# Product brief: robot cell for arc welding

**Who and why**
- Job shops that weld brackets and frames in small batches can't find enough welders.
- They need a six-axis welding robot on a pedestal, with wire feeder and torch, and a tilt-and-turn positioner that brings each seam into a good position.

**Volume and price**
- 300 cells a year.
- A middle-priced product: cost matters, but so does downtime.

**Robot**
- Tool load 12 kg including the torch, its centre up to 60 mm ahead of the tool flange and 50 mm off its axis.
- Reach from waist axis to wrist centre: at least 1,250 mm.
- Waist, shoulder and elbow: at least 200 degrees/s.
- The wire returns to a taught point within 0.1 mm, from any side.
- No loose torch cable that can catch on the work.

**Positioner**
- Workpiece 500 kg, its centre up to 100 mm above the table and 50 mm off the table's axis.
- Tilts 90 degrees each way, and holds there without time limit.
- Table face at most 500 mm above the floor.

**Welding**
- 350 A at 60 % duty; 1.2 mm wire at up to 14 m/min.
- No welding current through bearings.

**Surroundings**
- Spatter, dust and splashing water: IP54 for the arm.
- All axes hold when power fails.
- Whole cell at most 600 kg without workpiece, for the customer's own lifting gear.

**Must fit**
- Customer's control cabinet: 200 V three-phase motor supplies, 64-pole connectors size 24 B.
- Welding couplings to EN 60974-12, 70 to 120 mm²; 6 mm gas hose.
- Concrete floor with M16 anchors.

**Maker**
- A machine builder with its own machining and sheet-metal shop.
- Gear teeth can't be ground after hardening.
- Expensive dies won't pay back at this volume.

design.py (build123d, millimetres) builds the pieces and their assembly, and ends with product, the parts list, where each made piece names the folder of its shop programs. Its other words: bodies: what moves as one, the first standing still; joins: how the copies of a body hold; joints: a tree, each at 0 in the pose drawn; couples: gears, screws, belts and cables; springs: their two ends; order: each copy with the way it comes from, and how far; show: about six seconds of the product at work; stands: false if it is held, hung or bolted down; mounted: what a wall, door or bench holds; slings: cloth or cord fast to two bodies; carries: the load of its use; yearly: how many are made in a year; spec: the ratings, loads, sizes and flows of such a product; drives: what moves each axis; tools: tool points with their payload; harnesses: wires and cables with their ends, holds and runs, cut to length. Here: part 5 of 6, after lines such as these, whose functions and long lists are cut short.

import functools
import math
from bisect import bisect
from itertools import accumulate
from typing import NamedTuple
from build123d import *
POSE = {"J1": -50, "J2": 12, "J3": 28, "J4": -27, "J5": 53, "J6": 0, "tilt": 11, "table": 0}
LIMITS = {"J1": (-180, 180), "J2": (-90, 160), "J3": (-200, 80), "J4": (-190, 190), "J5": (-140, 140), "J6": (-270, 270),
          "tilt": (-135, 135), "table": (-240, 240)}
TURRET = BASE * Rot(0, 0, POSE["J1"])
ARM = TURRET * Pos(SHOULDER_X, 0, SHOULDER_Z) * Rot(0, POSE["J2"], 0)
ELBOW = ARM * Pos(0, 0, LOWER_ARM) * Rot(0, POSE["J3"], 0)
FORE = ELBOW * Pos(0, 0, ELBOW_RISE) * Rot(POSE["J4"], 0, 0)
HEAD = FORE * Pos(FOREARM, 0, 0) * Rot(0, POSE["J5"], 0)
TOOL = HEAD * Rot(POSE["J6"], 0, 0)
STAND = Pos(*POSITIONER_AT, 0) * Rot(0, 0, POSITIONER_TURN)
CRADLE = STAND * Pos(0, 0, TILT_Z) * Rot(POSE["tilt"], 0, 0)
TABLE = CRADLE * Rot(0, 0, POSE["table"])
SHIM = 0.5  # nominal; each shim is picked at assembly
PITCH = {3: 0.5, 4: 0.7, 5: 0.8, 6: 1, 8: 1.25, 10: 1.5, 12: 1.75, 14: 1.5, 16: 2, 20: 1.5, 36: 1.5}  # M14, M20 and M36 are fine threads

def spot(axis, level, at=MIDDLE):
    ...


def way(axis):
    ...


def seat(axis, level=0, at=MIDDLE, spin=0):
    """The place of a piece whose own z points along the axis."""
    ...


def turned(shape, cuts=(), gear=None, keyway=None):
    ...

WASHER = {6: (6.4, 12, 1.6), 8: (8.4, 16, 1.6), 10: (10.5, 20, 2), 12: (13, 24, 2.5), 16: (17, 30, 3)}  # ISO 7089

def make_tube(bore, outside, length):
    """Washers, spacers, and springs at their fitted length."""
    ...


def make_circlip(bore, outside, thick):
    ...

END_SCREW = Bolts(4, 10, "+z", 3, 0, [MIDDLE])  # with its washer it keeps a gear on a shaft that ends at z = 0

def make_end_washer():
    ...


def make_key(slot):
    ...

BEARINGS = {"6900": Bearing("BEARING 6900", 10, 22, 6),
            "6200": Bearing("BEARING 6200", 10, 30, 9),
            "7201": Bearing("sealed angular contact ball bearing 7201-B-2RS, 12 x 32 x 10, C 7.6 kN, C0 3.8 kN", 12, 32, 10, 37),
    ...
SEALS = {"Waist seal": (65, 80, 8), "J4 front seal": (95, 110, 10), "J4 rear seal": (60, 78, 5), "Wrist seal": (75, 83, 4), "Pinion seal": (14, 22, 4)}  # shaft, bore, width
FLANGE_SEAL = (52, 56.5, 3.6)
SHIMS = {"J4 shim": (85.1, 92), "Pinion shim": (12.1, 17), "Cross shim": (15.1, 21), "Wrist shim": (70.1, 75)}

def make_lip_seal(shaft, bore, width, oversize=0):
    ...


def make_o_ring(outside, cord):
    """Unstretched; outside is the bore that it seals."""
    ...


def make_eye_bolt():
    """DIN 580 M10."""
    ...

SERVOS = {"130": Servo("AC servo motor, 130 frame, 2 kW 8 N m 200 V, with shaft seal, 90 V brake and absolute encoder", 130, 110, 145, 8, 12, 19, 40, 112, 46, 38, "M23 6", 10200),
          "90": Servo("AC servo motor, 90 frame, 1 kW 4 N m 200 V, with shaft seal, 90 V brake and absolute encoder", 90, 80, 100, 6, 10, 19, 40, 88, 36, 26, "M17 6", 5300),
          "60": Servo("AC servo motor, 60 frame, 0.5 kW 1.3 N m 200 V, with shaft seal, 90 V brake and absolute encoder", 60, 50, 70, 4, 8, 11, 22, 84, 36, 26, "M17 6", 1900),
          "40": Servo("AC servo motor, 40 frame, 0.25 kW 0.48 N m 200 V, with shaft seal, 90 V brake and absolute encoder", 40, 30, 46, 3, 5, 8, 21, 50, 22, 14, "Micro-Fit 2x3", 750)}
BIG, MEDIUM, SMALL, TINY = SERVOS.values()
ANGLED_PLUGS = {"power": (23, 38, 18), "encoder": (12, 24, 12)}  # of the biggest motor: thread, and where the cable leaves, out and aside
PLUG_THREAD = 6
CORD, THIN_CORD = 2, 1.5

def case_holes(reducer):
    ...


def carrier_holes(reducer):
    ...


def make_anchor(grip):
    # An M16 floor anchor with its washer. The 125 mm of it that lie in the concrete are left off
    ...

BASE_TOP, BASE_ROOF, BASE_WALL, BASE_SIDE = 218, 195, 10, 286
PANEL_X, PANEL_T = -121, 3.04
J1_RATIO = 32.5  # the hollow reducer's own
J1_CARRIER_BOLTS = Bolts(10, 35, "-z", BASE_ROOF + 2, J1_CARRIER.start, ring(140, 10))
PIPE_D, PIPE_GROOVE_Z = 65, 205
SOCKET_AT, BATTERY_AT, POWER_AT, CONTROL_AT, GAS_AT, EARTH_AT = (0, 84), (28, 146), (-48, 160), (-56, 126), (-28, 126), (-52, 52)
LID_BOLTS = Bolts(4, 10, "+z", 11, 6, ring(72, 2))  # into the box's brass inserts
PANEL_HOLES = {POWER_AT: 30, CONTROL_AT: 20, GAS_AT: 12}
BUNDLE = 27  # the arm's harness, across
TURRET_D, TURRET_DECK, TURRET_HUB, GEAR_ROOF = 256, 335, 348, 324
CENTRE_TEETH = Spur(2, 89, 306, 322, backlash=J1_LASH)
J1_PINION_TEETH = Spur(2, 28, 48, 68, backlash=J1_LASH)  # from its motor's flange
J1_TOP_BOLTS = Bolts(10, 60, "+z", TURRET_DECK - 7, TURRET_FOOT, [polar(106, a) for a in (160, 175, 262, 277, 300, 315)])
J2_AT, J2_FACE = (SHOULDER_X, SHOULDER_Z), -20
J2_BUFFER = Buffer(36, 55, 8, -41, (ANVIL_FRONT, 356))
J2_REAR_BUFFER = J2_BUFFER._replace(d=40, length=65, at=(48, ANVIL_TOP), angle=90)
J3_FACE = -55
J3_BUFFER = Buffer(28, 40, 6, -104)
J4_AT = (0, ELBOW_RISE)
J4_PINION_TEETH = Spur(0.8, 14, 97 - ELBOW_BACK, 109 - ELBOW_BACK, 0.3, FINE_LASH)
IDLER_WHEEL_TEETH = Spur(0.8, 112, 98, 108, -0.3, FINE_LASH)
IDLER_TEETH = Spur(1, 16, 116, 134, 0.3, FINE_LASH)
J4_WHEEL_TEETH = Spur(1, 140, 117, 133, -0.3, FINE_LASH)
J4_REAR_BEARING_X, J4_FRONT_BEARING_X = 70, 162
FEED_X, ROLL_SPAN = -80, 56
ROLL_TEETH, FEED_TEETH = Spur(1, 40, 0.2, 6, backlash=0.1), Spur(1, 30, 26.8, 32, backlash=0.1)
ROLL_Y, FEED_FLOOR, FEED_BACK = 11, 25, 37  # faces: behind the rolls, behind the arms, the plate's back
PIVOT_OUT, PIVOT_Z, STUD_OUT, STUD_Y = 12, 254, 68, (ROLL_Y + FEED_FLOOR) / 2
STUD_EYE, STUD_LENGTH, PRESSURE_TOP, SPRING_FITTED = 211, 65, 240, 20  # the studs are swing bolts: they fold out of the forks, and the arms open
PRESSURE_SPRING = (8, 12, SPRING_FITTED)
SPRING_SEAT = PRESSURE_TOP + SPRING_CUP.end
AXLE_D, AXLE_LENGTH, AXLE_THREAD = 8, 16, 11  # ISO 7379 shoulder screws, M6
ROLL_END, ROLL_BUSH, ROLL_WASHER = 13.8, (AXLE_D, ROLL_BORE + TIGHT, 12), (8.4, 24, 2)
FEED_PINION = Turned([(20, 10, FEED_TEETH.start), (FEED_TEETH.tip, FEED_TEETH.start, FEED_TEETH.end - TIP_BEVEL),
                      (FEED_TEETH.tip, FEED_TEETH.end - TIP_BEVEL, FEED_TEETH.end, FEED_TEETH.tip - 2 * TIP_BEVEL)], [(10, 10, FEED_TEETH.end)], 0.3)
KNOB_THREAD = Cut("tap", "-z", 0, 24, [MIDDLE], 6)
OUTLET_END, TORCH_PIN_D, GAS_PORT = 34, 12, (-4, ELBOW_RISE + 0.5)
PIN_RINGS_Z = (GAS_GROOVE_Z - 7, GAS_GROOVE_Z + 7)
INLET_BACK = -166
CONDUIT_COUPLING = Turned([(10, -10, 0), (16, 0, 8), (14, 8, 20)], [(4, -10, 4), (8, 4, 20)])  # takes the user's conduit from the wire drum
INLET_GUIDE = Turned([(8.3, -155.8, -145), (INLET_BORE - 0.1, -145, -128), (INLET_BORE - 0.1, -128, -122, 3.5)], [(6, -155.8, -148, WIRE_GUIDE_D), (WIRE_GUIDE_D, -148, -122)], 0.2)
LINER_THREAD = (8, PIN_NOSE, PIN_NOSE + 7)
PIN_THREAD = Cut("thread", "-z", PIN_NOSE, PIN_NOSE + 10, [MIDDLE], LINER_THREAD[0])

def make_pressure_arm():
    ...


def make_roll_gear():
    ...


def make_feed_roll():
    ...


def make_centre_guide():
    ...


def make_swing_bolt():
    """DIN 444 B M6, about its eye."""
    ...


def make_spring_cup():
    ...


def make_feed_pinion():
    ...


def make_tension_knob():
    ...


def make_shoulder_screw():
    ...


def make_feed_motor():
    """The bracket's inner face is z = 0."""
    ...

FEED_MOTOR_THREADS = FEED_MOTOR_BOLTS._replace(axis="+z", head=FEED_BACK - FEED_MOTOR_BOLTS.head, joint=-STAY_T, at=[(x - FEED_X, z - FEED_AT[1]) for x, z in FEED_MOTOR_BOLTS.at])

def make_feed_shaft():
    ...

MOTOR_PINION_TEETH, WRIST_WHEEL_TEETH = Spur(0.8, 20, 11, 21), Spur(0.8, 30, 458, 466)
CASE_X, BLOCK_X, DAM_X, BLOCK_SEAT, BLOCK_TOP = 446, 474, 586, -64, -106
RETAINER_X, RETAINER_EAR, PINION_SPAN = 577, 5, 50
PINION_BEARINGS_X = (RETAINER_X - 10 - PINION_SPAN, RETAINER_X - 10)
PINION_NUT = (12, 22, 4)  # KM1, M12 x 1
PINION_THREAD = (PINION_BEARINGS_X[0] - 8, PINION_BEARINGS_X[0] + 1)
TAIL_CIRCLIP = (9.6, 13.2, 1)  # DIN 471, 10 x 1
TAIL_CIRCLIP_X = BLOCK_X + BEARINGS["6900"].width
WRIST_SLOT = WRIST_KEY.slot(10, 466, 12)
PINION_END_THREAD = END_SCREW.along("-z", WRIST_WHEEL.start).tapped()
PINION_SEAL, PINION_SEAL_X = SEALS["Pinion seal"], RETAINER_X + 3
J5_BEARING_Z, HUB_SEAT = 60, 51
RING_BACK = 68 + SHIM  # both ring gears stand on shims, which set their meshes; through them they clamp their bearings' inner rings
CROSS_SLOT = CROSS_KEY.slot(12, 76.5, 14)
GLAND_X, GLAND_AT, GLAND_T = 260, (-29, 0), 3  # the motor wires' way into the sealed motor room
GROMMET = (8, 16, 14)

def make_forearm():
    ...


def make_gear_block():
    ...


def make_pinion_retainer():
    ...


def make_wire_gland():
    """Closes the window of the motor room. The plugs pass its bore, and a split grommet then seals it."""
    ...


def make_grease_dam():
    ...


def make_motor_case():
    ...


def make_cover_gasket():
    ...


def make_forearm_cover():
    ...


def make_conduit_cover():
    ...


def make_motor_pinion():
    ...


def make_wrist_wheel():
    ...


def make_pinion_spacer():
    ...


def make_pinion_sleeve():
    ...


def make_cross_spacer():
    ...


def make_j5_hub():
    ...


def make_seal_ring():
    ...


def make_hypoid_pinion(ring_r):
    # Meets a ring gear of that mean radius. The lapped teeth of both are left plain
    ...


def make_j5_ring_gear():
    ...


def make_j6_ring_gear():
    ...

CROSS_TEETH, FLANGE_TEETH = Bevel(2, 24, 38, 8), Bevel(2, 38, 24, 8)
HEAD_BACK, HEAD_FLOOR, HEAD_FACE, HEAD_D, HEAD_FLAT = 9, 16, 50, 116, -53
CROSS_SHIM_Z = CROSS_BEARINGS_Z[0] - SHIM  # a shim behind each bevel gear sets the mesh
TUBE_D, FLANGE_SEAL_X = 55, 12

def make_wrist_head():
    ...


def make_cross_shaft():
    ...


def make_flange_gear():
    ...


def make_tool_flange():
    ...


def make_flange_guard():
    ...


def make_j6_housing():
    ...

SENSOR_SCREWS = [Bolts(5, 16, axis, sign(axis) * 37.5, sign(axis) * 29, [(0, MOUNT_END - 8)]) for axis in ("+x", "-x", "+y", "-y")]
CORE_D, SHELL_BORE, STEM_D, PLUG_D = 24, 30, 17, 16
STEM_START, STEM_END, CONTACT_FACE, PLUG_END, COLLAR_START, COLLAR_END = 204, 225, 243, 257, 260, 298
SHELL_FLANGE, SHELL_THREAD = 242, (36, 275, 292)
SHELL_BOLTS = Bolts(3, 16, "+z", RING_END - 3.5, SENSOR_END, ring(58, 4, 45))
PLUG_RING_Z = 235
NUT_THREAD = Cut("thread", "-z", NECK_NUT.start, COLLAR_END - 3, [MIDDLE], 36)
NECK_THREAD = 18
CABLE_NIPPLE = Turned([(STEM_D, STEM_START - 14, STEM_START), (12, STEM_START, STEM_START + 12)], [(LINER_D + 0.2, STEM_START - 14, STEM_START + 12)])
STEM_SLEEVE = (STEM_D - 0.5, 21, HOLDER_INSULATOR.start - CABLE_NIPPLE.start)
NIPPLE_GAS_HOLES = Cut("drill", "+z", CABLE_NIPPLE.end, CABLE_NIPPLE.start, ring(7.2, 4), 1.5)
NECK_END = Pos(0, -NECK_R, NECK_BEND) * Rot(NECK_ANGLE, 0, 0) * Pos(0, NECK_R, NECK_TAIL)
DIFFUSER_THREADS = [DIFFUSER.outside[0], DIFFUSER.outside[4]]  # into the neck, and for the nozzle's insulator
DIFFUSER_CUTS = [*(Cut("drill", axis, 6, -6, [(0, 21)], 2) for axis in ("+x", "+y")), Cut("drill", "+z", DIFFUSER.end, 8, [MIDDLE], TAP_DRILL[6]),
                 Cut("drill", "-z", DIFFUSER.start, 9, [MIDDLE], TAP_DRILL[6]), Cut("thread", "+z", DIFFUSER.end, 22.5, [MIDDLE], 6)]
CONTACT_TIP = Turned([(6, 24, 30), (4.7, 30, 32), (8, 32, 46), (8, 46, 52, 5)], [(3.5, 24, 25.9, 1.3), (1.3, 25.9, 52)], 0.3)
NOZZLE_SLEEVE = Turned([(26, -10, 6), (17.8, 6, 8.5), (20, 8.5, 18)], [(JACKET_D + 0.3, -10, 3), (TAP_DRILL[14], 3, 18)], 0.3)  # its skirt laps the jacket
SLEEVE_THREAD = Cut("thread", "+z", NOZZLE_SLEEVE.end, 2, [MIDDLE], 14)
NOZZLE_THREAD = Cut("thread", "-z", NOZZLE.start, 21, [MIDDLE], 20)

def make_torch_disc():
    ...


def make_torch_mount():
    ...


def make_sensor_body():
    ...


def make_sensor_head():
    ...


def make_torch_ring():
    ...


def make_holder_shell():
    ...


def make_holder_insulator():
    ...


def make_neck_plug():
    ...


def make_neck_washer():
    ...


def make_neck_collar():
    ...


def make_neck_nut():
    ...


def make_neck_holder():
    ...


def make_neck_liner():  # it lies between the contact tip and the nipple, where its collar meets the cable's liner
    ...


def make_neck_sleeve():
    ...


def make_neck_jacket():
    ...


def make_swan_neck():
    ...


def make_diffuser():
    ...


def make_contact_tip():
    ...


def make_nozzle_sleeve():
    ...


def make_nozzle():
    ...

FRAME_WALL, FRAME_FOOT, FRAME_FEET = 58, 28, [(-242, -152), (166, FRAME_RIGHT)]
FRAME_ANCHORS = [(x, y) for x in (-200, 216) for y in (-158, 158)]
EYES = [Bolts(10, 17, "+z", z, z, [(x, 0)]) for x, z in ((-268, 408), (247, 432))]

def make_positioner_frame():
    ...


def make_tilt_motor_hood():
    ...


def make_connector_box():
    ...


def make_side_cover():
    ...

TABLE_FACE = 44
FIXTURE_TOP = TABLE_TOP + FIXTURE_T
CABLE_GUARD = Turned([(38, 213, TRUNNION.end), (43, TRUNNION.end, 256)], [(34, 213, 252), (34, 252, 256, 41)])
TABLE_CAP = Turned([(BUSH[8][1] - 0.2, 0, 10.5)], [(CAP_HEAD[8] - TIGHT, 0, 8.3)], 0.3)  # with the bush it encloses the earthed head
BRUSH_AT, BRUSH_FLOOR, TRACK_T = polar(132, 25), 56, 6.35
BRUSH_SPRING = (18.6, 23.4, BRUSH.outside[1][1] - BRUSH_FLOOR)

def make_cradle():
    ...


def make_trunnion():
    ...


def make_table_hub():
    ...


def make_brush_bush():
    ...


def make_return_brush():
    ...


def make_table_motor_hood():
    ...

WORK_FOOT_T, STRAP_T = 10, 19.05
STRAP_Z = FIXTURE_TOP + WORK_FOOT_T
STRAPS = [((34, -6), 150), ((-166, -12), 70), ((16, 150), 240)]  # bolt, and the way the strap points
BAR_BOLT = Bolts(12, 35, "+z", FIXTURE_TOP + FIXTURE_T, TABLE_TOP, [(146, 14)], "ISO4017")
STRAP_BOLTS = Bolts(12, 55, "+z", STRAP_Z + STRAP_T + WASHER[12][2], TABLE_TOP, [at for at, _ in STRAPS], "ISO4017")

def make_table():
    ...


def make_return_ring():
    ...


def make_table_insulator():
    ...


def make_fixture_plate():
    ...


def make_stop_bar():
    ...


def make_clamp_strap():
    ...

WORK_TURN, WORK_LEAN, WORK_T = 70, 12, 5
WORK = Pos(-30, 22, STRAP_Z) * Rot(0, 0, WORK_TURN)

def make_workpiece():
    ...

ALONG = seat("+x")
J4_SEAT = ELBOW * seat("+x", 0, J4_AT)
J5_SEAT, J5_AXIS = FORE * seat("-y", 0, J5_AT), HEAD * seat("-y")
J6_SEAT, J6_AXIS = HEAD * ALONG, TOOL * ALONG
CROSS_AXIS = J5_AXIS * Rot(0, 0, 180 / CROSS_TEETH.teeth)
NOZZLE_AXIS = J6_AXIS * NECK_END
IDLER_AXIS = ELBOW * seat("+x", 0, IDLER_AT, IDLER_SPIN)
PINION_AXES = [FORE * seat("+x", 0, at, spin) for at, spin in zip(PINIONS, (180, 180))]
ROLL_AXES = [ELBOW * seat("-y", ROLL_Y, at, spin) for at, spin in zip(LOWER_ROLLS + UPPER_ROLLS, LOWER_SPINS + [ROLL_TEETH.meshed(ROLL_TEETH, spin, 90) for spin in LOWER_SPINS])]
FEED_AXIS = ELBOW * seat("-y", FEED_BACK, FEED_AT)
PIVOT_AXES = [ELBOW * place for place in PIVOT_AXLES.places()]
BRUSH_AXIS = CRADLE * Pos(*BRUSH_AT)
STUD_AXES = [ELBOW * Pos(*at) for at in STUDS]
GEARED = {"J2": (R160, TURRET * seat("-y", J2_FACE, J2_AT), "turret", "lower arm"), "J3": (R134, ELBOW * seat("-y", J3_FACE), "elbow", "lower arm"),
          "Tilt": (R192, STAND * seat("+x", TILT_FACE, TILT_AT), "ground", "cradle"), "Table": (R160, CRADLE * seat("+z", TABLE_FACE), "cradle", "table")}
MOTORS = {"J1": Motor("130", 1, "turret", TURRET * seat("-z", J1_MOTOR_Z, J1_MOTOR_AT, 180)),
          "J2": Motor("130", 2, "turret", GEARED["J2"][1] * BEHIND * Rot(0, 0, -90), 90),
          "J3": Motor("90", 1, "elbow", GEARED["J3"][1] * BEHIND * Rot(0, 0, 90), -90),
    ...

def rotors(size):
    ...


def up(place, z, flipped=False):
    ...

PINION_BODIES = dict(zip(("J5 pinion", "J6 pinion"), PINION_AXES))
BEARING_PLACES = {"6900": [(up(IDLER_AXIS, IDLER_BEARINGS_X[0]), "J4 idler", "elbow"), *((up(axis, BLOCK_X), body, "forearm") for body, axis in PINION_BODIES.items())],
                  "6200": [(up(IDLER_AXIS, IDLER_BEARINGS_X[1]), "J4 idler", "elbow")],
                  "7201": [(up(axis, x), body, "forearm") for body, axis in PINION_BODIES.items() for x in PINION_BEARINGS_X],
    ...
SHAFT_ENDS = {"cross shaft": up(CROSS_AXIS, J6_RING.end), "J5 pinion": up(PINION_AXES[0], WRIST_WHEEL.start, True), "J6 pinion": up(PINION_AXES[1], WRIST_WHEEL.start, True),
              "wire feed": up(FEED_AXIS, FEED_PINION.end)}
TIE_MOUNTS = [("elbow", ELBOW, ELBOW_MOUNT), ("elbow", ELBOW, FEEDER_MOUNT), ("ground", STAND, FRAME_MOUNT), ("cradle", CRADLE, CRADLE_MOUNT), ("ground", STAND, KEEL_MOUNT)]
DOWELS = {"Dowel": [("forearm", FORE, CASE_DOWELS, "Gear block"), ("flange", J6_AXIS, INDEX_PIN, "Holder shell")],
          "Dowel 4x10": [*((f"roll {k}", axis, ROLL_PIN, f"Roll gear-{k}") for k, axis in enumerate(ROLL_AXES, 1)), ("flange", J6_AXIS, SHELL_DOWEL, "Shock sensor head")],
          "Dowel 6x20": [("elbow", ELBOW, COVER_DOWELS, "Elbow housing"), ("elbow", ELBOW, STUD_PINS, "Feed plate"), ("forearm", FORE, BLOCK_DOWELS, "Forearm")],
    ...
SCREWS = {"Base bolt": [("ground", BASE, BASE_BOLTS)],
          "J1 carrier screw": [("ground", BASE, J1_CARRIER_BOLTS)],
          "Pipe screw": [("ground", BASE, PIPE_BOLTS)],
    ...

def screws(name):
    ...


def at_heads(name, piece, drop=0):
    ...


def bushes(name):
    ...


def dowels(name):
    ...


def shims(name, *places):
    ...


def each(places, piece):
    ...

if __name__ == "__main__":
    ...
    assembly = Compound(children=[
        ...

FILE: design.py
        J4_SEAT * turned(INLET_GUIDE),  # Inlet guide-1
        *each([up(J4_SEAT, OUTLET_END + z) for z in PIN_RINGS_Z], make_o_ring(TORCH_PIN_D, THIN_CORD)),  # Pin O-ring
        FEED_AXIS * make_feed_motor(),  # Feed motor-1
        FEED_AXIS * make_feed_shaft(),  # Feed motor shaft-1
        FEED_AXIS * make_feed_pinion(),  # Feed pinion-1
        *each(ROLL_AXES, make_roll_gear()),  # Roll gear
        *each(ROLL_AXES, make_feed_roll()),  # Feed roll
        *each([up(axis, 1) for axis in ROLL_AXES], make_tube(*ROLL_BUSH)),  # Roll bush
        *each([up(axis, AXLE_LENGTH - ROLL_WASHER[2]) for axis in ROLL_AXES], make_tube(*ROLL_WASHER)),  # Roll washer
        ELBOW * make_centre_guide(),  # Centre guide-1
        ELBOW * seat("-x", INLET_BACK, J4_AT) * turned(CONDUIT_COUPLING),  # Conduit coupling-1
        *each(ROLL_AXES + PIVOT_AXES, make_shoulder_screw()),  # Shoulder screw
        *each([ELBOW * Pos(FEED_X, STUD_Y) * Rot(0, 0, turn) for turn in (180, 0)], make_pressure_arm()),  # Pressure arm
        *each([up(axis, FEED_FLOOR - ROLL_Y) for axis in PIVOT_AXES], make_tube(*WASHER[AXLE_D])),  # Pivot washer
        *each([up(axis, STUD_EYE) for axis in STUD_AXES], make_swing_bolt()),  # Tension stud
        *each([up(axis, PRESSURE_TOP) for axis in STUD_AXES], make_spring_cup()),  # Spring cup
        *each([up(axis, SPRING_SEAT) for axis in STUD_AXES], make_tube(*PRESSURE_SPRING)),  # Pressure spring
        *each([up(axis, SPRING_SEAT + SPRING_FITTED) for axis in STUD_AXES], make_tension_knob()),  # Tension knob
        FORE * make_forearm(),  # Forearm-1
        FORE * make_forearm_cover(),  # Forearm cover-1
        FORE * make_conduit_cover(),  # Conduit cover-1
        FORE * make_cover_gasket(),  # Cover gasket-1
        FORE * make_gear_block(),  # Gear block-1
        FORE * make_grease_dam(),  # Grease dam-1
        FORE * make_motor_case(),  # Motor case-1
        *each(rotors("40"), make_motor_pinion()),  # Motor pinion
        *each(PINION_AXES, make_wrist_wheel()),  # Wrist wheel
        *each(PINION_AXES, make_pinion_spacer()),  # Pinion spacer
        *each(PINION_AXES, make_pinion_sleeve()),  # Pinion sleeve
        *each(PINION_AXES, make_key(WRIST_SLOT)),  # Wrist key
        *each([up(axis, PINION_BEARINGS_X[0] - PINION_NUT[2]) for axis in PINION_AXES], make_tube(*PINION_NUT)),  # Pinion nut
        *each([up(axis, TAIL_CIRCLIP_X) for axis in PINION_AXES], make_circlip(*TAIL_CIRCLIP)),  # Pinion circlip
        *shims("Pinion shim", *(up(axis, RETAINER_X) for axis in PINION_AXES)),  # Pinion shim
        *shims("Cross shim", up(CROSS_AXIS, CROSS_SHIM_Z), up(CROSS_AXIS, RING_BACK - SHIM)),  # Cross shim
        *shims("Wrist shim", up(J5_AXIS, RING_BACK - SHIM), up(J6_AXIS, HEAD_FACE - SHIM)),  # Wrist shim
        FORE * make_pinion_retainer(),  # Pinion retainer-1
        *each([up(axis, PINION_SEAL_X) for axis in PINION_AXES], make_lip_seal(*PINION_SEAL)),  # Pinion seal
        FORE * make_wire_gland(),  # Wire gland-1
        FORE * seat("+x", GLAND_X, GLAND_AT) * make_tube(*GROMMET),  # Wire grommet-1
        PINION_AXES[0] * make_hypoid_pinion(41),  # J5 hypoid pinion-1
        PINION_AXES[1] * make_hypoid_pinion(24),  # J6 hypoid pinion-1
        J5_AXIS * make_j5_ring_gear(),  # J5 ring gear-1
        CROSS_AXIS * make_j6_ring_gear(),  # J6 ring gear-1
        J5_SEAT * make_seal_ring(),  # Seal ring-1
        *each([up(J5_SEAT, 54.5), up(J6_SEAT, 74, True)], make_lip_seal(*SEALS["Wrist seal"])),  # Wrist seal
        J5_AXIS * make_j5_hub(),  # J5 hub-1
        J5_AXIS * make_cross_spacer(),  # Cross spacer-1
        CROSS_AXIS * make_cross_shaft(),  # Cross shaft-1
        CROSS_AXIS * make_key(CROSS_SLOT),  # Cross key-1
        *each(SHAFT_ENDS.values(), make_end_washer()),  # End washer
        HEAD * make_wrist_head(),  # Wrist head-1
        J6_SEAT * make_j6_housing(),  # J6 housing-1
        J6_AXIS * make_flange_gear(),  # Flange gear-1
        J6_AXIS * make_tool_flange(),  # Tool flange-1
        J6_AXIS * make_flange_guard(),  # Flange guard-1
        up(J6_SEAT, FLANGE_SEAL_X) * make_lip_seal(*FLANGE_SEAL, oversize=0.2),  # Flange seal-1
        J6_AXIS * make_torch_disc(),  # Torch insulator-1
        J6_AXIS * make_torch_mount(),  # Torch mount-1
        *bushes("Torch screw"),  # Torch bush
        J6_AXIS * make_sensor_body(),  # Shock sensor body-1
        J6_AXIS * make_sensor_head(),  # Shock sensor head-1
        J6_AXIS * make_torch_ring(),  # Torch ring-1
        J6_AXIS * make_neck_holder(),  # Neck holder-1
        J6_AXIS * make_holder_shell(),  # Holder shell-1
        J6_AXIS * make_holder_insulator(),  # Holder insulator-1
        J6_AXIS * make_neck_plug(),  # Neck plug-1
        J6_AXIS * make_neck_washer(),  # Neck washer-1
        J6_AXIS * make_neck_collar(),  # Neck collar-1
        J6_AXIS * make_neck_nut(),  # Neck nut-1
        J6_AXIS * make_neck_sleeve(),  # Neck sleeve-1
        J6_AXIS * make_neck_jacket(),  # Neck jacket-1
        up(J6_AXIS, PLUG_RING_Z) * make_o_ring(PLUG_D, THIN_CORD),  # Neck O-ring-1
        up(J6_AXIS, CABLE_NIPPLE.start) * make_tube(*STEM_SLEEVE),  # Stem sleeve-1
        J6_AXIS * turned(CABLE_NIPPLE, [NIPPLE_GAS_HOLES]),  # Cable nipple-1
        J6_AXIS * make_neck_liner(),  # Neck liner-1
        J6_AXIS * make_swan_neck(),  # Swan neck-1
        NOZZLE_AXIS * make_diffuser(),  # Diffuser-1
        NOZZLE_AXIS * make_contact_tip(),  # Contact tip-1
        NOZZLE_AXIS * make_nozzle_sleeve(),  # Nozzle insulator-1
        NOZZLE_AXIS * make_nozzle(),  # Nozzle-1
        STAND * make_positioner_frame(),  # Positioner frame-1
        *each([STAND * Pos(*at) for at in FRAME_ANCHORS], make_anchor(FRAME_FOOT)),  # Frame anchor
        *each([STAND * eye.places()[0] * Rot(0, 0, spin) for eye, spin in zip(EYES, (45, 115))], make_eye_bolt()),  # Eye bolt
        STAND * make_tilt_motor_hood(),  # Tilt motor hood-1
        STAND * make_connector_box(),  # Connector box-1
        STAND * make_side_cover(),  # Side cover-1
        CRADLE * make_cradle(),  # Cradle-1
        CRADLE * ALONG * make_trunnion(),  # Trunnion-1
        CRADLE * ALONG * turned(CABLE_GUARD),  # Cable guard-1
        CRADLE * make_table_motor_hood(),  # Table motor hood-1
        BRUSH_AXIS * make_brush_bush(),  # Brush bush-1
        BRUSH_AXIS * make_return_brush(),  # Return brush-1
        up(BRUSH_AXIS, BRUSH_FLOOR) * make_tube(*BRUSH_SPRING),  # Brush spring-1
        TABLE * make_table_hub(),  # Table hub-1
        TABLE * make_table_insulator(),  # Table insulator-1
        TABLE * make_table(),  # Table-1
        *bushes("Table screw"),  # Table bush
        *at_heads("Table screw", turned(TABLE_CAP)),  # Table cap
        TABLE * make_return_ring(),  # Return ring-1
        TABLE * make_fixture_plate(),  # Fixture plate-1
        TABLE * seat("+z", FIXTURE_TOP, *BAR_BOLT.at, WORK_TURN) * make_stop_bar(),  # Stop bar-1
        *each([TABLE * Pos(*at, STRAP_Z) * Rot(0, 0, angle) for at, angle in STRAPS], make_clamp_strap()),  # Clamp strap
        *each([TABLE * Pos(*at, STRAP_Z + STRAP_T) for at in STRAP_BOLTS.at], make_tube(*WASHER[12])),  # Strap washer
        TABLE * WORK * make_workpiece(),  # Workpiece-1
        *dowels("Dowel"),  # Dowel
        *dowels("Dowel 4x10"),  # Dowel 4x10
        *dowels("Dowel 6x20"),  # Dowel 6x20
        *dowels("Dowel 8x24"),  # Dowel 8x24
        *dowels("Dowel 10x20"),  # Dowel 10x20
        *dowels("Torch dowel"),  # Torch dowel
        *dowels("Table dowel"),  # Table dowel
        *screws("Base bolt"),  # Base bolt
        *screws("J1 carrier screw"),  # J1 carrier screw
        *screws("Pipe screw"),  # Pipe screw
        *screws("Panel screw"),  # Panel screw
        *screws("Stay screw"),  # Stay screw
        *screws("Earth screw"),  # Earth screw
        *screws("Socket screw"),  # Socket screw
        *screws("Battery screw"),  # Battery screw
        *screws("Turret screw"),  # Turret screw
        *screws("J1 case screw"),  # J1 case screw
        *screws("Centre gear screw"),  # Centre gear screw
        *screws("J1 pinion set screw"),  # J1 pinion set screw
        *screws("Motor screw M8"),  # Motor screw M8
        *screws("Motor screw M6"),  # Motor screw M6
        *screws("Motor screw M4"),  # Motor screw M4
        *screws("Motor screw M3"),  # Motor screw M3
        *screws("Input gear screw"),  # Input gear screw
        *screws("J2 case screw"),  # J2 case screw
        *screws("J3 case screw"),  # J3 case screw
        *screws("Tilt case screw"),  # Tilt case screw
        *screws("Table case screw"),  # Table case screw
        *screws("Grease plug"),  # Grease plug
        *screws("Bracket screw"),  # Bracket screw
        *screws("Feeder screw"),  # Feeder screw
        *screws("Filler plug"),  # Filler plug
        *screws("Vent plug"),  # Vent plug
        *screws("J2 hub screw"),  # J2 hub screw
        *screws("J3 hub screw"),  # J3 hub screw
        *screws("Shoulder cap screw"),  # Shoulder cap screw
        *screws("Elbow cap screw"),  # Elbow cap screw
        *screws("Saddle screw"),  # Saddle screw
        *screws("Tie mount screw"),  # Tie mount screw
        *screws("Gear cover screw"),  # Gear cover screw
        *screws("Cover screw"),  # Cover screw
        *screws("J4 wheel screw"),  # J4 wheel screw
        *screws("Forearm screw"),  # Forearm screw
        *screws("Set screw M4"),  # Set screw M4
        *screws("Set screw M3"),  # Set screw M3
        *screws("Set screw M5"),  # Set screw M5
        *screws("Feed plate screw"),  # Feed plate screw
        *screws("Feed motor screw"),  # Feed motor screw
        *screws("Outlet screw"),  # Outlet screw
        *screws("Inlet screw"),  # Inlet screw
        *screws("Valve screw"),  # Valve screw
        *screws("Power bolt"),  # Power bolt
        *screws("Motor case screw"),  # Motor case screw
        *screws("Gear block screw"),  # Gear block screw
        *screws("Forearm cover screw"),  # Forearm cover screw
        *screws("Spur room plug"),  # Spur room plug
        *screws("Conduit cover screw"),  # Conduit cover screw
        *screws("Seal ring screw"),  # Seal ring screw
        *screws("J5 hub screw"),  # J5 hub screw
        *screws("Shaft end screw"),  # Shaft end screw
        *screws("J6 housing screw"),  # J6 housing screw
        *screws("Flange gear screw"),  # Flange gear screw
        *screws("Torch screw"),  # Torch screw
        *screws("Sensor screw"),  # Sensor screw
        *screws("Shell screw"),  # Shell screw
        *screws("Coupler screw"),  # Coupler screw
        *screws("Guide screw"),  # Guide screw
        *screws("Retainer screw"),  # Retainer screw
        *screws("Gland screw"),  # Gland screw
        *screws("Return ring screw"),  # Return ring screw
        *screws("Tilt hub screw"),  # Tilt hub screw
        *screws("Trunnion screw"),  # Trunnion screw
        *screws("Brush screw"),  # Brush screw
        *screws("Hood screw"),  # Hood screw
        *screws("Table hub screw"),  # Table hub screw
        *screws("Table screw"),  # Table screw
        *screws("Fixture bolt"),  # Fixture bolt
        *screws("Bar bolt"),  # Bar bolt
        *screws("Drain screw"),  # Drain screw
        *screws("Strap bolt"),  # Strap bolt
        *screws("Jack screw"),  # Jack screw
    ])


# ---------------------------------------------------------------- pieces
YELLOW, DARK, GREY, RED, BLACK = "#f2d92b paint", "#3c3c3a paint", "#454d52 paint", "#c0202a paint", "black paint"
A356, ALUMINIUM, IRON, S235, DC01 = "aluminium A356", "aluminium 6061-T6", "cast iron", "mild steel S235", "steel DC01"
C45, ALLOY, GEAR_STEEL, BRASS, LAMINATE = "steel C45", "alloy steel 42CrMo4", "case-hardening steel 16MnCr5", "brass C360", "phenolic laminate"
# The A356 castings go out to be tempered to T6 before they are machined. Gear teeth are cut to size, and run as they come from the hardening.
MADE = [(A356, DARK, ["Base"]),
        (A356, YELLOW, ["Turret", "Lower arm", "Elbow housing", "Forearm", "Wrist head"]),
        (IRON, YELLOW, ["Positioner frame", "Cradle"]),
        (S235, GREY, ["Pedestal foot", "Pedestal column", "Pedestal top"]),
        (S235, "blackened steel", ["Cable pipe", "Clamp strap", "Stop bar"]),
        (S235, "#625f60 steel", ["Table", "Fixture plate"]),
        (S235, DARK, ["Base stay"]),
        (S235, YELLOW, ["Turret guide", "Cable plate", "Elbow stay"]),
        (S235, RED, ["Feeder bracket"]),
        (DC01, DARK, ["Connector panel"]),
        (DC01, YELLOW, ["Shoulder cap", "Elbow cap", "Junction cover", "Tilt motor hood", "Connector box", "Side cover", "Table motor hood"]),
        (ALUMINIUM, YELLOW, ["Gear cover", "Forearm cover"]),
        (ALUMINIUM, "aluminium", ["Feed plate", "Pressure arm", "Inlet block", "Tension knob", "Spring cup", "Gear block", "Motor case", "Pinion retainer", "Holder shell"]),
        (ALUMINIUM, BLACK, ["Torch mount"]),
        (GEAR_STEEL, "steel", ["Centre gear", "J1 pinion", "J4 wheel", "Idler shaft", "Idler wheel", "J4 pinion", "Motor pinion", "Wrist wheel", "Cross shaft", "Flange gear", "Feed roll"]),
        (ALLOY, "steel", ["J4 shaft", "J4 seal sleeve", "J5 hub", "Trunnion"]),
        (ALLOY, "blackened steel", ["Tool flange", "Roll gear", "Feed pinion"]),
        (C45, "blackened steel", ["Seal ring", "J6 housing", "Table hub"]),
        (C45, "steel", ["Idler collar", "Pinion spacer", "Pinion sleeve", "Cross spacer", "End washer"]),
        (BRASS, "nickel", ["Outlet block", "Centre guide", "Neck nut"]),
        (BRASS, "brass", ["Neck holder", "Neck plug", "Diffuser", "Return brush"]),
        ("stainless steel 304", "stainless steel", ["Neck jacket", "Neck collar"]),
        ("copper", "nickel", ["Nozzle"]),
        ("copper", "copper", ["Swan neck", "Return ring", "Contact tip"]),
        (LAMINATE, "black plastic", ["Feeder insulator", "Torch insulator", "Torch ring", "Holder insulator", "Neck washer", "Brush bush", "Table insulator"]),
        ("PA12", YELLOW, ["Conduit cover"]),
        ("PA12", "black plastic", ["Wire gland"]),
        ("acetal (POM)", "black plastic", ["Flange guard"]),
        ("rubber NBR", "black rubber", ["Grease dam", "Cover gasket"]),
        ("spring steel", "steel", ["Pressure spring", "Brush spring"])]


def female(*cuts):
    return [{"male": False, "d": cut.d, "pitch": PITCH[cut.d], "from": spot(cut.axis, cut.top, at), "to": spot(cut.axis, cut.floor, at)}
            for cut in cuts if cut.kind in ("tap", "thread") for at in cut.at]


def thread(outer, d, pitch, start, end):
    return [{"male": outer, "d": d, "pitch": pitch, "from": [0, 0, start], "to": [0, 0, end]}]


def male(*steps):
    return [thread(True, d, PITCH[d], start, end)[0] for d, start, end in steps]


def o_ring(outside, cord):
    return {"bought": f"ORING {outside - 2 * cord:g}x{cord}", "material": "rubber NBR"}


def bought(name, finish, grams, threads=(), material="steel"):
    return {"bought": name, "finish": finish, "material": material, "grams": round(grams, 1), **({"threads": threads} if threads else {})}


J1_REDUCER = "hollow cycloidal reducer, size 230, 32.5:1, with angular contact main bearings and output seal"
J5_HYPOID, J6_HYPOID = "hypoid reducer set 45:1, lapped ring gear and pinion shaft", "hypoid reducer set 20:1, lapped ring gear and pinion shaft"
CONNECTOR = "heavy-duty connector set, size 24 B, 64 poles, 16 A 500 V: panel housing and latched hood"
FEED_MOTOR, SENSOR = "DC gear motor 42 V 90 W, 25:1, 5 N m, with tachometer", "torch shock sensor with normally closed switch 24 V"
PIECES = {name: {"folder": name.lower().replace(" ", "_"), "material": material, "finish": finish} for material, finish, names in MADE for name in names}
PIECES["Swan neck"]["threads"] = [{"male": False, "d": 12, "pitch": PITCH[12], "from": NECK_END.position, "to": up(NECK_END, -NECK_THREAD).position}]
PIECES["Diffuser"]["threads"] = male(*DIFFUSER_THREADS) + female(*DIFFUSER_CUTS)
PIECES["Contact tip"]["threads"] = male(CONTACT_TIP.outside[0])
PIECES["Holder shell"]["threads"] = male(SHELL_THREAD)
PIECES["Neck nut"]["threads"] = female(NUT_THREAD)
PIECES["Nozzle"]["threads"] = female(NOZZLE_THREAD)
PIECES |= {name: {"bought": f"{sets[0][2].standard} M{sets[0][2].d}x{sets[0][2].length}", "finish": "zinc steel" if sets[0][2].standard == "ISO4017" else "blackened steel"}
           for name, sets in SCREWS.items()}
for size, servo in SERVOS.items():
    PIECES |= {f"Stator {size}": bought(servo.name, BLACK, 0.55 * servo.grams), f"Brake {size}": bought(servo.name, BLACK, 0.2 * servo.grams),
               f"Rotor {size}": bought(servo.name, "steel", 0.21 * servo.grams, thread(False, 6, 1, servo.reach, servo.reach - 16) * (servo.shaft == BIG.shaft)),
               f"Encoder {size}": bought(servo.name, "#d8203a plastic", 0.04 * servo.grams, material="PBT-GF30")}
for which, part in (("power", "Brake 130"), ("encoder", "Encoder 130")):
    d, (x, _, z) = ANGLED_PLUGS[which][0], BIG.socket(which)[0]
    PIECES[part]["threads"] = [{"male": True, "d": d, "pitch": 1, "from": [x, 0, z], "to": [x - PLUG_THREAD, 0, z]}]
    PIECES[f"{which.title()} plug"] = bought(f"angled M{d} {which} plug", "black plastic", d * d / 6, thread(False, d, 1, -PLUG_THREAD, 0), "PA66")
for size, bearing in BEARINGS.items():
    PIECES |= {f"Bearing {size} {which} ring": bought(bearing.name, "steel", share * bearing.grams) if bearing.grams else {"bought": bearing.name}
               for which, share in (("inner", 0.35), ("outer", 0.65))}
for axis, (reducer, *_) in GEARED.items():
    PIECES |= {f"{axis} reducer case": bought(reducer.name, BLACK, 0.4 * reducer.grams, female(*case_holes(reducer))),
               f"{axis} reducer carrier": bought(reducer.name, "blackened steel", 0.6 * reducer.grams, female(*carrier_holes(reducer))),
               f"{axis} reducer input": bought(reducer.name, "steel", 190)}
SEALED_SPIGOTS = ("J2", "J3", "Table")
PIECES |= {f"{axis} O-ring": o_ring(GEARED[axis][0].spigot, CORD) for axis in SEALED_SPIGOTS}
PIECES |= {name: bought(f"shim ring {round(bore)} x {outside}, from a set of 0.4 to 0.6 in steps of 0.01", "steel", 0.003 * (outside ** 2 - bore ** 2))
           for name, (bore, outside) in SHIMS.items()}
for name, ((_, _, pins, _), *_) in DOWELS.items():
    size = f"{pins.d}x{pins.length}"
    PIECES[name] = ({"bought": f"ISO2338 {size}"} if name.startswith("Dowel") else
                    bought(f"insulating zirconia dowel pin {size}", "white plastic", 0.0047 * pins.d ** 2 * pins.length, material="ceramic"))
HYPOID_THREADS = female(PINION_END_THREAD) + thread(True, PINION_NUT[0], 1, *PINION_THREAD)
for name, at, what, finish, grams in (("Welding socket", POWER_AT, "keyed, insulated welding panel socket 500 A, 70 to 120 mm2, with plug", "black plastic", 420),
                                      ("Feeder socket", CONTROL_AT, "round panel socket, 8 poles, 5 A", "black plastic", 40), ("Gas union", GAS_AT, "bulkhead union for 6 mm hose", "nickel", 25)):
    PIECES |= {name: bought(what, finish, grams, thread(True, PANEL_HOLES[at], 1.5, 0, -14), "brass"),
               f"{name} nut": bought(f"lock nut M{PANEL_HOLES[at]}x1.5", "nickel", 0.4 * PANEL_HOLES[at], thread(False, PANEL_HOLES[at], 1.5, -PANEL_T, -PANEL_T - 5), "brass")}
PIECES |= {name: bought("radial lip seal {} x {} x {}".format(*sizes), "black rubber", 0.04 * sizes[0] * sizes[2], material="rubber NBR") for name, sizes in SEALS.items()}
PIECES |= {"J1 reducer case": bought(J1_REDUCER, BLACK, 6200, female(J1_TOP_BOLTS.tapped())),
           "J1 reducer carrier": bought(J1_REDUCER, "blackened steel", 8400, female(J1_CARRIER_BOLTS.tapped())),
           "J1 reducer input": bought(J1_REDUCER, "steel", 1000),
           "J1 O-ring": o_ring(190, CORD), "Pipe O-ring": o_ring(PIPE_D, CORD), "Neck O-ring": o_ring(PLUG_D, THIN_CORD), "Pin O-ring": o_ring(TORCH_PIN_D, THIN_CORD),
           **{name: bought(f"insulating shoulder bush M{d}, glass-epoxy", "#c8b46a plastic", d / 8, material="epoxy glass laminate")
              for name, d in (("Torch bush", 4), ("Feeder bush", 6), ("Table bush", 8))},
           "Cable guard": bought("push-in cable bush 38 with a flared mouth", "black plastic", 12, material="PA66"),
           "Table cap": bought("insulating push-on cap for an M8 socket head", "black plastic", 1.3, material="PA66"),
           "Flange seal": bought("spring-loaded PTFE rotary lip seal {} x {} x {}".format(*FLANGE_SEAL), "black plastic", 2.5, material="PTFE"),
           "J2 hub washer": bought("hardened washer 10.5 x 20 x 2, 300 HV", "blackened steel", 3.6), "J3 hub washer": bought("hardened washer 8.4 x 16 x 1.6, 300 HV", "blackened steel", 1.8),
           "Pinion nut": bought("lock nut KM1, M12 x 1", "steel", 7, thread(False, PINION_NUT[0], 1, 0, PINION_NUT[2])), "Wrist key": bought("parallel key DIN 6885 A 3 x 3 x 12", "steel", 0.8),

           "Roll bush": bought("oil-filled sintered bronze bush ISO 2795, 8 x 12 x 12", "bronze", 5, material="sintered bronze"),
           "Roll washer": bought("large washer ISO 7093, 8.4 x 24 x 2", "zinc steel", 6),
           "Conduit coupling": bought("quick coupling M10 for a wire conduit", "nickel", 24, male(CONDUIT_COUPLING.outside[0]), "brass"),
           "Sensor coupler": bought("insulated screw-on coupler, two M8 sockets, 3 poles, 60 V", "black plastic", 14, material="PA66"),
           "Wire grommet": bought("split multi-wire sealing grommet 16 x 14", "black rubber", 2.5, material="rubber NBR"),
           "Stem sleeve": bought("silicone insulating tube 17 x 21", "black rubber", 11, material="silicone"),
           "Neck sleeve": bought("silicone-glass insulating sleeving 16 x 0.5, 4 kV, 250 C", "white plastic", 8, material="silicone"),
           "Nozzle insulator": bought("nozzle insulator for a 350 A MIG torch, glass-mica, 500 C", "#e6e2d8 plastic", 14, male(NOZZLE_SLEEVE.outside[-1]) + female(SLEEVE_THREAD), "ceramic"),
           "J4 circlip": bought("circlip DIN 471, 60 x 2", "blackened steel", 13, material="spring steel") | {"flexible": True},
           "Pinion circlip": bought("circlip DIN 471, 10 x 1", "blackened steel", 0.4, material="spring steel") | {"flexible": True},
           "Earth lock washer": bought("toothed lock washer DIN 6797 A 5.3", "zinc steel", 0.3),
           "J5 hypoid pinion": bought(J5_HYPOID, "steel", 125, HYPOID_THREADS), "J5 ring gear": bought(J5_HYPOID, "steel", 320),
           "J6 hypoid pinion": bought(J6_HYPOID, "steel", 143, HYPOID_THREADS), "J6 ring gear": bought(J6_HYPOID, "steel", 140),
           "Pedestal anchor": bought("floor anchor M16 with washer, for a 25 mm plate", "blackened steel", 110),
           "Frame anchor": bought("floor anchor M16 with washer, for a 28 mm foot", "blackened steel", 115),
           "Base washer": {"bought": "ISO7089 M16"}, "Strap washer": {"bought": "ISO7089 M12"}, "Pivot washer": {"bought": "ISO7089 M8"},
           "Panel nut": {"bought": "ISO4032 M4"}, "Earth nut": {"bought": "ISO4032 M5"},
           "Tension stud": bought(f"swing bolt DIN 444 B M6 x {STUD_LENGTH}", "zinc steel", 20, thread(True, 6, 1, STUD_LENGTH, STUD_LENGTH - 24)),
           "Idler key": bought("parallel key DIN 6885 A 4 x 4 x 16", "steel", 2), "Cross key": bought("parallel key DIN 6885 A 4 x 4 x 14", "steel", 1.7),
           "Shoulder screw": bought("shoulder screw ISO 7379, 8 x 16, M6", "steel", 13, thread(True, 6, 1, 0, -AXLE_THREAD)),
           "Eye bolt": bought("eye bolt DIN 580 M10", "brass", 105, thread(True, 10, 1.5, 0, -17)),
           "Socket housing": bought(CONNECTOR, "#8b8f94 paint", 320, material="aluminium"),
           "Plug hood": bought(CONNECTOR, "#8b8f94 paint", 480, material="aluminium"),
           "Battery box": bought("panel battery holder for four LR14 cells, 6 V, with contacts, 0.5 A fuse and leads", "black plastic", 60, female(LID_BOLTS.tapped_through(0)), "ABS"),
           "Battery lid": bought("lid of the panel battery holder, with contact springs", "black plastic", 30, material="ABS"),
           "Cell": bought("alkaline cell LR14 1.5 V", "steel", 68),
           "J2 bumper": bought("polyurethane stop buffer 36 x 55 on an M8 stud, 55 Shore D, 500 J and 40 kN at 25 mm", "black rubber", 80, male(J2_BUFFER.shank), "TPU"),
           "J2 rear bumper": bought("polyurethane stop buffer 40 x 65 on an M8 stud, 55 Shore D, 730 J and 49 kN at 30 mm", "black rubber", 110, male(J2_REAR_BUFFER.shank), "TPU"),
           "J3 bumper": bought("polyurethane stop buffer 28 x 40 on an M6 stud, 55 Shore D, 170 J and 21 kN at 16 mm", "black rubber", 36, male(J3_BUFFER.shank), "TPU"),
           "Saddle clamp": bought(f"saddle clamp for a {BUNDLE} mm cable", "zinc steel", 25),
           "Turret clip": bought(f"P-clip for a {BUNDLE} mm cable", "blackened steel", 16),
           "Cable boot": bought("flame-proof wrap-round cloth cable sleeve 60 x 500, with hook-and-loop seam", "#1c1c1e fabric", 70, material="fabric"),
           "Tie mount": bought("screw-on cable tie mount 16 x 16", "black plastic", 1.6, material="PA66"),
           "Feed motor": bought(FEED_MOTOR, BLACK, 1150, female(FEED_MOTOR_THREADS.tapped())),
           "Feed motor shaft": bought(FEED_MOTOR, "steel", 50, female(END_SCREW.along("+z", FEED_PINION.end).tapped())),
           "Gas valve": bought("gas solenoid valve 24 V 5 W for 6 mm hose", "black plastic", 130, material="brass"),
           "Hose nipple": bought("push-in fitting M5 for 6 mm hose", "nickel", 5, thread(True, 5, 0.8, 0, -5), "brass"),
           "Power pin": bought("power pin of the torch cable", "brass", 70, female(PIN_THREAD), "brass"),
           "Cable liner": bought("steel spiral wire liner 4 x 2 with an M8 brass head, cut to the torch cable's length", "brass", 12, male(LINER_THREAD), "brass"),
           "Inlet guide": bought("hardened wire inlet guide for 0.8 to 1.6 wire, 60 HRC", "steel", 7),
           "Neck liner": bought("steel spiral neck liner 4 x 2, wound from spring wire", "steel", 16, material="spring steel") | {"flexible": True},
           "Cable nipple": bought("screw nipple M12 of the torch cable", "brass", 35, thread(True, 12, PITCH[12], STEM_START, CABLE_NIPPLE.end), "brass"),
           "Shock sensor body": bought(SENSOR, "#2c2c30 plastic", 480, female(*(bolts.tapped() for bolts in SENSOR_SCREWS)), "aluminium"),
           "Shock sensor head": bought(SENSOR, "aluminium", 260, female(SHELL_BOLTS.tapped()), "aluminium"),
           "Workpiece": {"bought": "customer's tacked steel bracket", "finish": "#6b6764 paint", "material": "steel", "prop": True}}


# ---------------------------------------------------------------- bodies and joints
def copies(*names):
    """Copy 1 of each piece that is named without a number."""
    return [name if name.rpartition("-")[2].isdigit() or name[0] == "@" else f"{name}-1" for name in names]


def several(name, count, first=1):
    return [f"{name}-{k}" for k in range(first, first + count)]


def screw_copies(name, index):
    """One set of screws or dowels."""
    counts = [len(one[2].at) for one in (SCREWS | DOWELS)[name]]
    return several(name, counts[index], 1 + sum(counts[:index]))


def bearing(size, number=1):
    return [f"Bearing {size} inner ring-{number}", f"Bearing {size} outer ring-{number}"]


BODIES = {"ground": copies("Pedestal foot"),
          "turret": copies("Turret", "J1 reducer case", "J1 O-ring", "Waist seal", "Turret guide", "Turret clip", "Cable boot", "J2 bumper", "J2 rear bumper",
                           *several("Power plug", 2), *several("Encoder plug", 2)),
          "lower arm": copies("Lower arm", "Shoulder cap", "Elbow cap", "Cable plate", *several("J3 bumper", 2), *several("Saddle clamp", 2),
                              *several("J2 hub washer", 8), *several("J3 hub washer", 8)),
          "elbow": copies("Elbow housing", "Gear cover", "Junction cover", "Elbow stay", "Saddle clamp-3", "J4 front seal", "J4 rear seal", "Feeder bracket", "Feeder insulator", "Feed plate",
                          "Inlet block", "Outlet block", "Gas valve", "Hose nipple", "Power pin", "Cable liner", "Inlet guide", "Feed motor", "Centre guide", "Conduit coupling", "Sensor coupler",
                          *several("Shoulder screw", 6), *several("Feeder bush", 3), *several("Roll washer", 4),
                          *(copy for name in ("Pressure arm", "Pivot washer", "Tension stud", "Spring cup", "Pressure spring", "Pin O-ring") for copy in several(name, 2))),
          "forearm": copies("Forearm", "J4 shaft", "J4 wheel", "Forearm cover", "Conduit cover", "Cover gasket", "Gear block", "Grease dam", "Motor case", "Seal ring", "Wrist seal-1",
                            "J4 shim", "J4 circlip", "J4 seal sleeve", "Pinion retainer", "Wire gland", "Wire grommet", *several("Pinion spacer", 2), *several("Pinion seal", 2)),
          "wrist head": copies("Wrist head", "J5 hub", "J5 ring gear", "Wrist shim-1", "J6 housing", "Wrist seal-2", "Flange seal"),
          "flange": copies("Tool flange", "Flange guard", "Flange gear", "Wrist shim-2", "Torch insulator", "Torch mount", "Shock sensor body", "Shock sensor head", "Torch ring", "Neck holder", "Cable nipple",
                           "Holder shell", "Holder insulator", "Stem sleeve", "Neck plug", "Neck O-ring", "Neck washer", "Neck collar", "Neck nut", "Neck sleeve", "Neck jacket",
                           "Swan neck", "Neck liner", "Diffuser", "Contact tip", "Nozzle insulator", "Nozzle", *several("Torch bush", 4)),
          "cradle": copies("Cradle", "Trunnion", "Cable guard", "Table motor hood", "Brush bush", "Return brush", "Brush spring"),
          "table": copies("Table", "Table hub", "Table insulator", "Fixture plate", "Workpiece", *several("Clamp strap", 3), *several("Strap washer", 3), *several("Table bush", 12),
                          "Return ring", "Stop bar", *several("Table cap", 12)),
          "centre gear": copies("Centre gear", "J1 reducer input"),
          "J4 idler": copies("Idler shaft", "Idler wheel", "Idler key", "Idler collar"),
          **{f"{axis} pinion": copies(f"{axis} hypoid pinion", *(f"{name}-{k}" for name in ("Wrist wheel", "Wrist key", "Pinion shim", "Pinion sleeve", "Pinion nut", "Pinion circlip")))
             for k, axis in enumerate(("J5", "J6"), 1)},
          "cross shaft": copies("Cross shaft", "Cross key", "J6 ring gear", "Cross spacer", *several("Cross shim", 2)),
          "J1 rotor": ["J1 pinion-1"], "J4 rotor": ["J4 pinion-1"], "J5 rotor": ["Motor pinion-1"], "J6 rotor": ["Motor pinion-2"],
          **{f"{axis} rotor": copies(f"{axis} reducer input") for axis in GEARED},
          "wire feed": copies("Feed motor shaft", "Feed pinion"),
          **{f"roll {k}": [f"Roll gear-{k}", f"Feed roll-{k}", f"Roll bush-{k}"] for k in range(1, 5)},
          **{f"knob {k}": [f"Tension knob-{k}"] for k in (1, 2)}}
for number, body in enumerate(SHAFT_ENDS, 1):
    BODIES[body].append(f"End washer-{number}")
for axis, motor in MOTORS.items():
    BODIES[motor.body] += [motor.copy(part) for part in ("Stator", "Brake", "Encoder")]
    BODIES[f"{axis} rotor"].insert(0, motor.copy("Rotor"))
for axis, (_, _, fixed, driven) in GEARED.items():
    BODIES[fixed] += copies(f"{axis} reducer case") + copies(f"{axis} O-ring") * (axis in SEALED_SPIGOTS)
    BODIES[driven] += copies(f"{axis} reducer carrier")
for number, (body, _, _) in enumerate(TIE_MOUNTS, 1):
    BODIES[body].append(f"Tie mount-{number}")
for size, places in BEARING_PLACES.items():
    for number, (_, *bodies) in enumerate(places, 1):
        for body, copy in zip(bodies, bearing(size, number)):
            BODIES[body].append(copy)
for name, sets in (SCREWS | DOWELS).items():
    for index, (body, *_) in enumerate(sets):
        BODIES[body] += screw_copies(name, index)


def point(frame, *at):
    return [round(v, 3) for v in (frame * Pos(*at)).position]


def direction(frame, toward):
    toward = way(toward) if isinstance(toward, str) else Vector(toward).normalized()
    return [round(v, 7) for v in (frame * Pos(toward)).position - frame.position]


def hinge(name, on, moves, frame, axis="+z", level=0):
    travel = {"range": [limit - POSE[name] for limit in LIMITS[name]]} if name in LIMITS else {}
    return {"name": name, "type": "hinge", "on": on, "moves": moves, "at": point(frame, spot(axis, level)), "axis": direction(frame, axis), **travel}


JOINTS = [hinge("J1", "ground", "turret", TURRET, "+z", BASE_TOP), hinge("J2", "turret", "lower arm", ARM, "+y", J2_FACE), hinge("J3", "lower arm", "elbow", ELBOW, "+y", J3_FACE),
          hinge("J4", "elbow", "forearm", FORE, "+x", J4_FRONT_BEARING_X), hinge("J5", "forearm", "wrist head", HEAD, "+y"), hinge("J6", "wrist head", "flange", TOOL, "+x", HEAD_FACE),
          hinge("tilt", "ground", "cradle", CRADLE, "+x"), hinge("table", "cradle", "table", TABLE, "+z", TABLE_FACE),
          *(hinge(f"{axis} rotor", motor.body, f"{axis} rotor", motor.place) for axis, motor in MOTORS.items()),
          hinge("centre gear", "turret", "centre gear", TURRET, "+z", GEAR_ROOF), hinge("J4 idler", "elbow", "J4 idler", IDLER_AXIS, "+z", IDLER_TEETH.start),
          *(hinge(name, "forearm", name, axis, "+z", BLOCK_X) for name, axis in PINION_BODIES.items()),
          hinge("cross shaft", "wrist head", "cross shaft", J5_AXIS, "+z", J5_BEARING_Z), hinge("wire feed", "elbow", "wire feed", FEED_AXIS),
          *(hinge(f"roll {k}", "elbow", f"roll {k}", axis) for k, axis in enumerate(ROLL_AXES, 1)),
          # A knob's range is that in which its spring presses; beyond it, it unscrews altogether
          *(hinge(f"knob {k}", "elbow", f"knob {k}", axis, "+z", SPRING_SEAT + SPRING_FITTED)
            | {"type": "screw", "pitch": PITCH[KNOB_THREAD.d], "range": [-540, 1080], "holds_by": [f"Pressure spring-{k}", f"Tension knob-{k}"]} for k, axis in enumerate(STUD_AXES, 1))]
SPRINGS = [{"copy": f"Pressure spring-{k}", "from": ["elbow", point(axis, 0, 0, SPRING_SEAT)], "to": [f"knob {k}", point(axis, 0, 0, SPRING_SEAT + SPRING_FITTED)]}
           for k, axis in enumerate(STUD_AXES, 1)]


def couple(follows, drive, ratio, *between, unit=False):
    return {"follows": follows, "drive": drive, "ratio": ratio, "between": copies(*between), **({"unit": True} if unit else {})}


COUPLES = [couple("centre gear", "J1", J1_RATIO, "J1 reducer input", "J1 reducer carrier", unit=True),
           couple("J1 rotor", "centre gear", CENTRE_TEETH.teeth / J1_PINION_TEETH.teeth, "J1 pinion", "Centre gear"),
           *(couple(f"{axis} rotor", joint, hand * GEARED[axis][0].ratio, f"{axis} reducer input", f"{axis} reducer carrier", unit=True)
             for axis, joint, hand in (("J2", "J2", -1), ("J3", "J3", 1), ("Tilt", "tilt", 1), ("Table", "table", 1))),
           couple("J4 idler", "J4", -J4_WHEEL_TEETH.teeth / IDLER_TEETH.teeth, "Idler shaft", "J4 wheel"),
           couple("J4 rotor", "J4 idler", -IDLER_WHEEL_TEETH.teeth / J4_PINION_TEETH.teeth, "J4 pinion", "Idler wheel"),
           couple("J5 pinion", "J5", 45, "J5 hypoid pinion", "J5 ring gear", unit=True),
           couple("cross shaft", "J6", -FLANGE_TEETH.teeth / CROSS_TEETH.teeth, "Cross shaft", "Flange gear"),
           couple("J6 pinion", "cross shaft", 20, "J6 hypoid pinion", "J6 ring gear", unit=True),
           *(couple(f"{axis} rotor", f"{axis} pinion", -WRIST_WHEEL_TEETH.teeth / MOTOR_PINION_TEETH.teeth, f"Motor pinion-{k}", f"Wrist wheel-{k}") for k, axis in ((1, "J5"), (2, "J6"))),
           *(couple(f"roll {k}", "wire feed", -FEED_TEETH.teeth / ROLL_TEETH.teeth, f"Roll gear-{k}", "Feed pinion") for k in (1, 2)),
           *(couple(f"roll {k + 2}", f"roll {k}", -1, f"Roll gear-{k + 2}", f"Roll gear-{k}") for k in (1, 2))]
# Rated and peak torque after the gearing, and speed. The amplifiers limit each peak to what the gears bear.
# J2 is rated by its reducer. The tilt motor gives 8 x 201 x 0.8 = 1286 N m: the drive holds 500 kg on the upright table without end with its centre 120 mm
# above the table's face, and lifts it with the centre at 300 mm, where the brake then holds it.
# The 12 kg payload includes the torch. With 12 kg on top of the torch, at full reach, J2 is 2% over its rating and at 56% of its peak.
RATINGS = {"J1": (490, 1200, 230), "J2": (565, 1030, 225), "J3": (245, 610, 230), "J4": (80, 160, 430), "J5": (24, 45, 430), "J6": (17, 28, 630),
           "Tilt": (1250, 2250, 120), "Table": (390, 690, 190)}
LOAD_HEIGHT = 120
DRIVES = [{"joint": axis if axis in LIMITS else axis.lower(), "by": [MOTORS[axis].copy("Stator"), MOTORS[axis].copy("Rotor")], "rated": rated, "peak": peak, "speed": speed,
           "brake": True, **({"with": "J5"} if axis == "J6" else {})} for axis, (rated, peak, speed) in RATINGS.items()]
DRIVES.append({"joint": "wire feed", "by": copies("Feed motor", "Feed motor shaft"), "rated": 5, "peak": 10, "speed": 1080})

PRESSED = [("Waist seal", "Turret"), ("J4 front seal", "Elbow housing"), ("J4 rear seal", "Gear cover"), ("Wrist seal-1", "Seal ring"), ("Wrist seal-2", "J6 housing"),
           ("Flange seal", "Wrist head"), ("Idler collar", "Idler shaft"),
           ("Wire grommet", "Wire gland"), ("Stem sleeve", "Neck holder"), ("Cable guard", "Trunnion"), ("Flange guard", "Tool flange"), *((seal, "Pinion retainer") for seal in several("Pinion seal", 2)),
           *zip(several("Roll bush", 4), several("Roll gear", 4)), *zip(several("Table cap", 12), several("Table screw", 12)),
           *((pin, one[3]) for name, sets in DOWELS.items() for index, one in enumerate(sets) for pin in screw_copies(name, index))]
for size, seats in {"6900": [("Idler shaft", "Gear cover"), ("J5 hypoid pinion", "Gear block"), ("J6 hypoid pinion", "Gear block")], "6200": [("Idler shaft", "Elbow housing")],
                    "7201": [*[("J5 hypoid pinion", "Gear block")] * 2, *[("J6 hypoid pinion", "Gear block")] * 2],
                    "7202": [("Cross shaft", "J5 hub")] * 2, "6815": [("Centre gear", "Turret")], "6914": [("Trunnion", "Positioner frame")], "7812": [("J4 shaft", "Gear cover")],
                    "7817": [("J4 shaft", "Elbow housing")], "RA7008": [("J5 hub", "Forearm"), ("Tool flange", "J6 housing")]}.items():
    PRESSED += [pair for number, holders in enumerate(seats, 1) for pair in zip(bearing(size, number), holders)]
JOINS = [["Pedestal column-1", "Pedestal foot-1", "weld"], ["Pedestal column-1", "Pedestal top-1", "weld"],
         ["Neck plug-1", "Swan neck-1", "solder"],  # silver-brazed, before the sleeve goes on
         ["Neck collar-1", "Neck jacket-1", "glue"],  # retaining compound for 230 C
         ["Cable boot-1", "Turret clip-1", "clamp"], ["Cable boot-1", "Saddle clamp-1", "clamp"],
         ["Grease dam-1", "Pinion retainer-1", "glue"], ["Brush bush-1", "Cradle-1", "glue"], *([*copies(*pair), "press"] for pair in PRESSED)]


# ---------------------------------------------------------------- order of assembly
def put(frame, side, travel, *names):
    return {"put": copies(*names), "from": direction(frame, side), "travel": travel}


def steered(frame, name, *moves):
    return {"put": copies(name), "path": [[round(v, 3) for v in (frame * Pos(*move)).position - frame.position] for move in moves]}


def first(*names):
    return {"put": copies(*names)}


def fasten(name, index=0):
    _, frame, bolts = SCREWS[name][index]
    return put(frame, bolts.axis, bolts.length + 260, *screw_copies(name, index))


def dowel_in(name, index=0):
    _, frame, pins, _ = DOWELS[name][index]
    return put(frame, pins.axis, 160, *screw_copies(name, index))
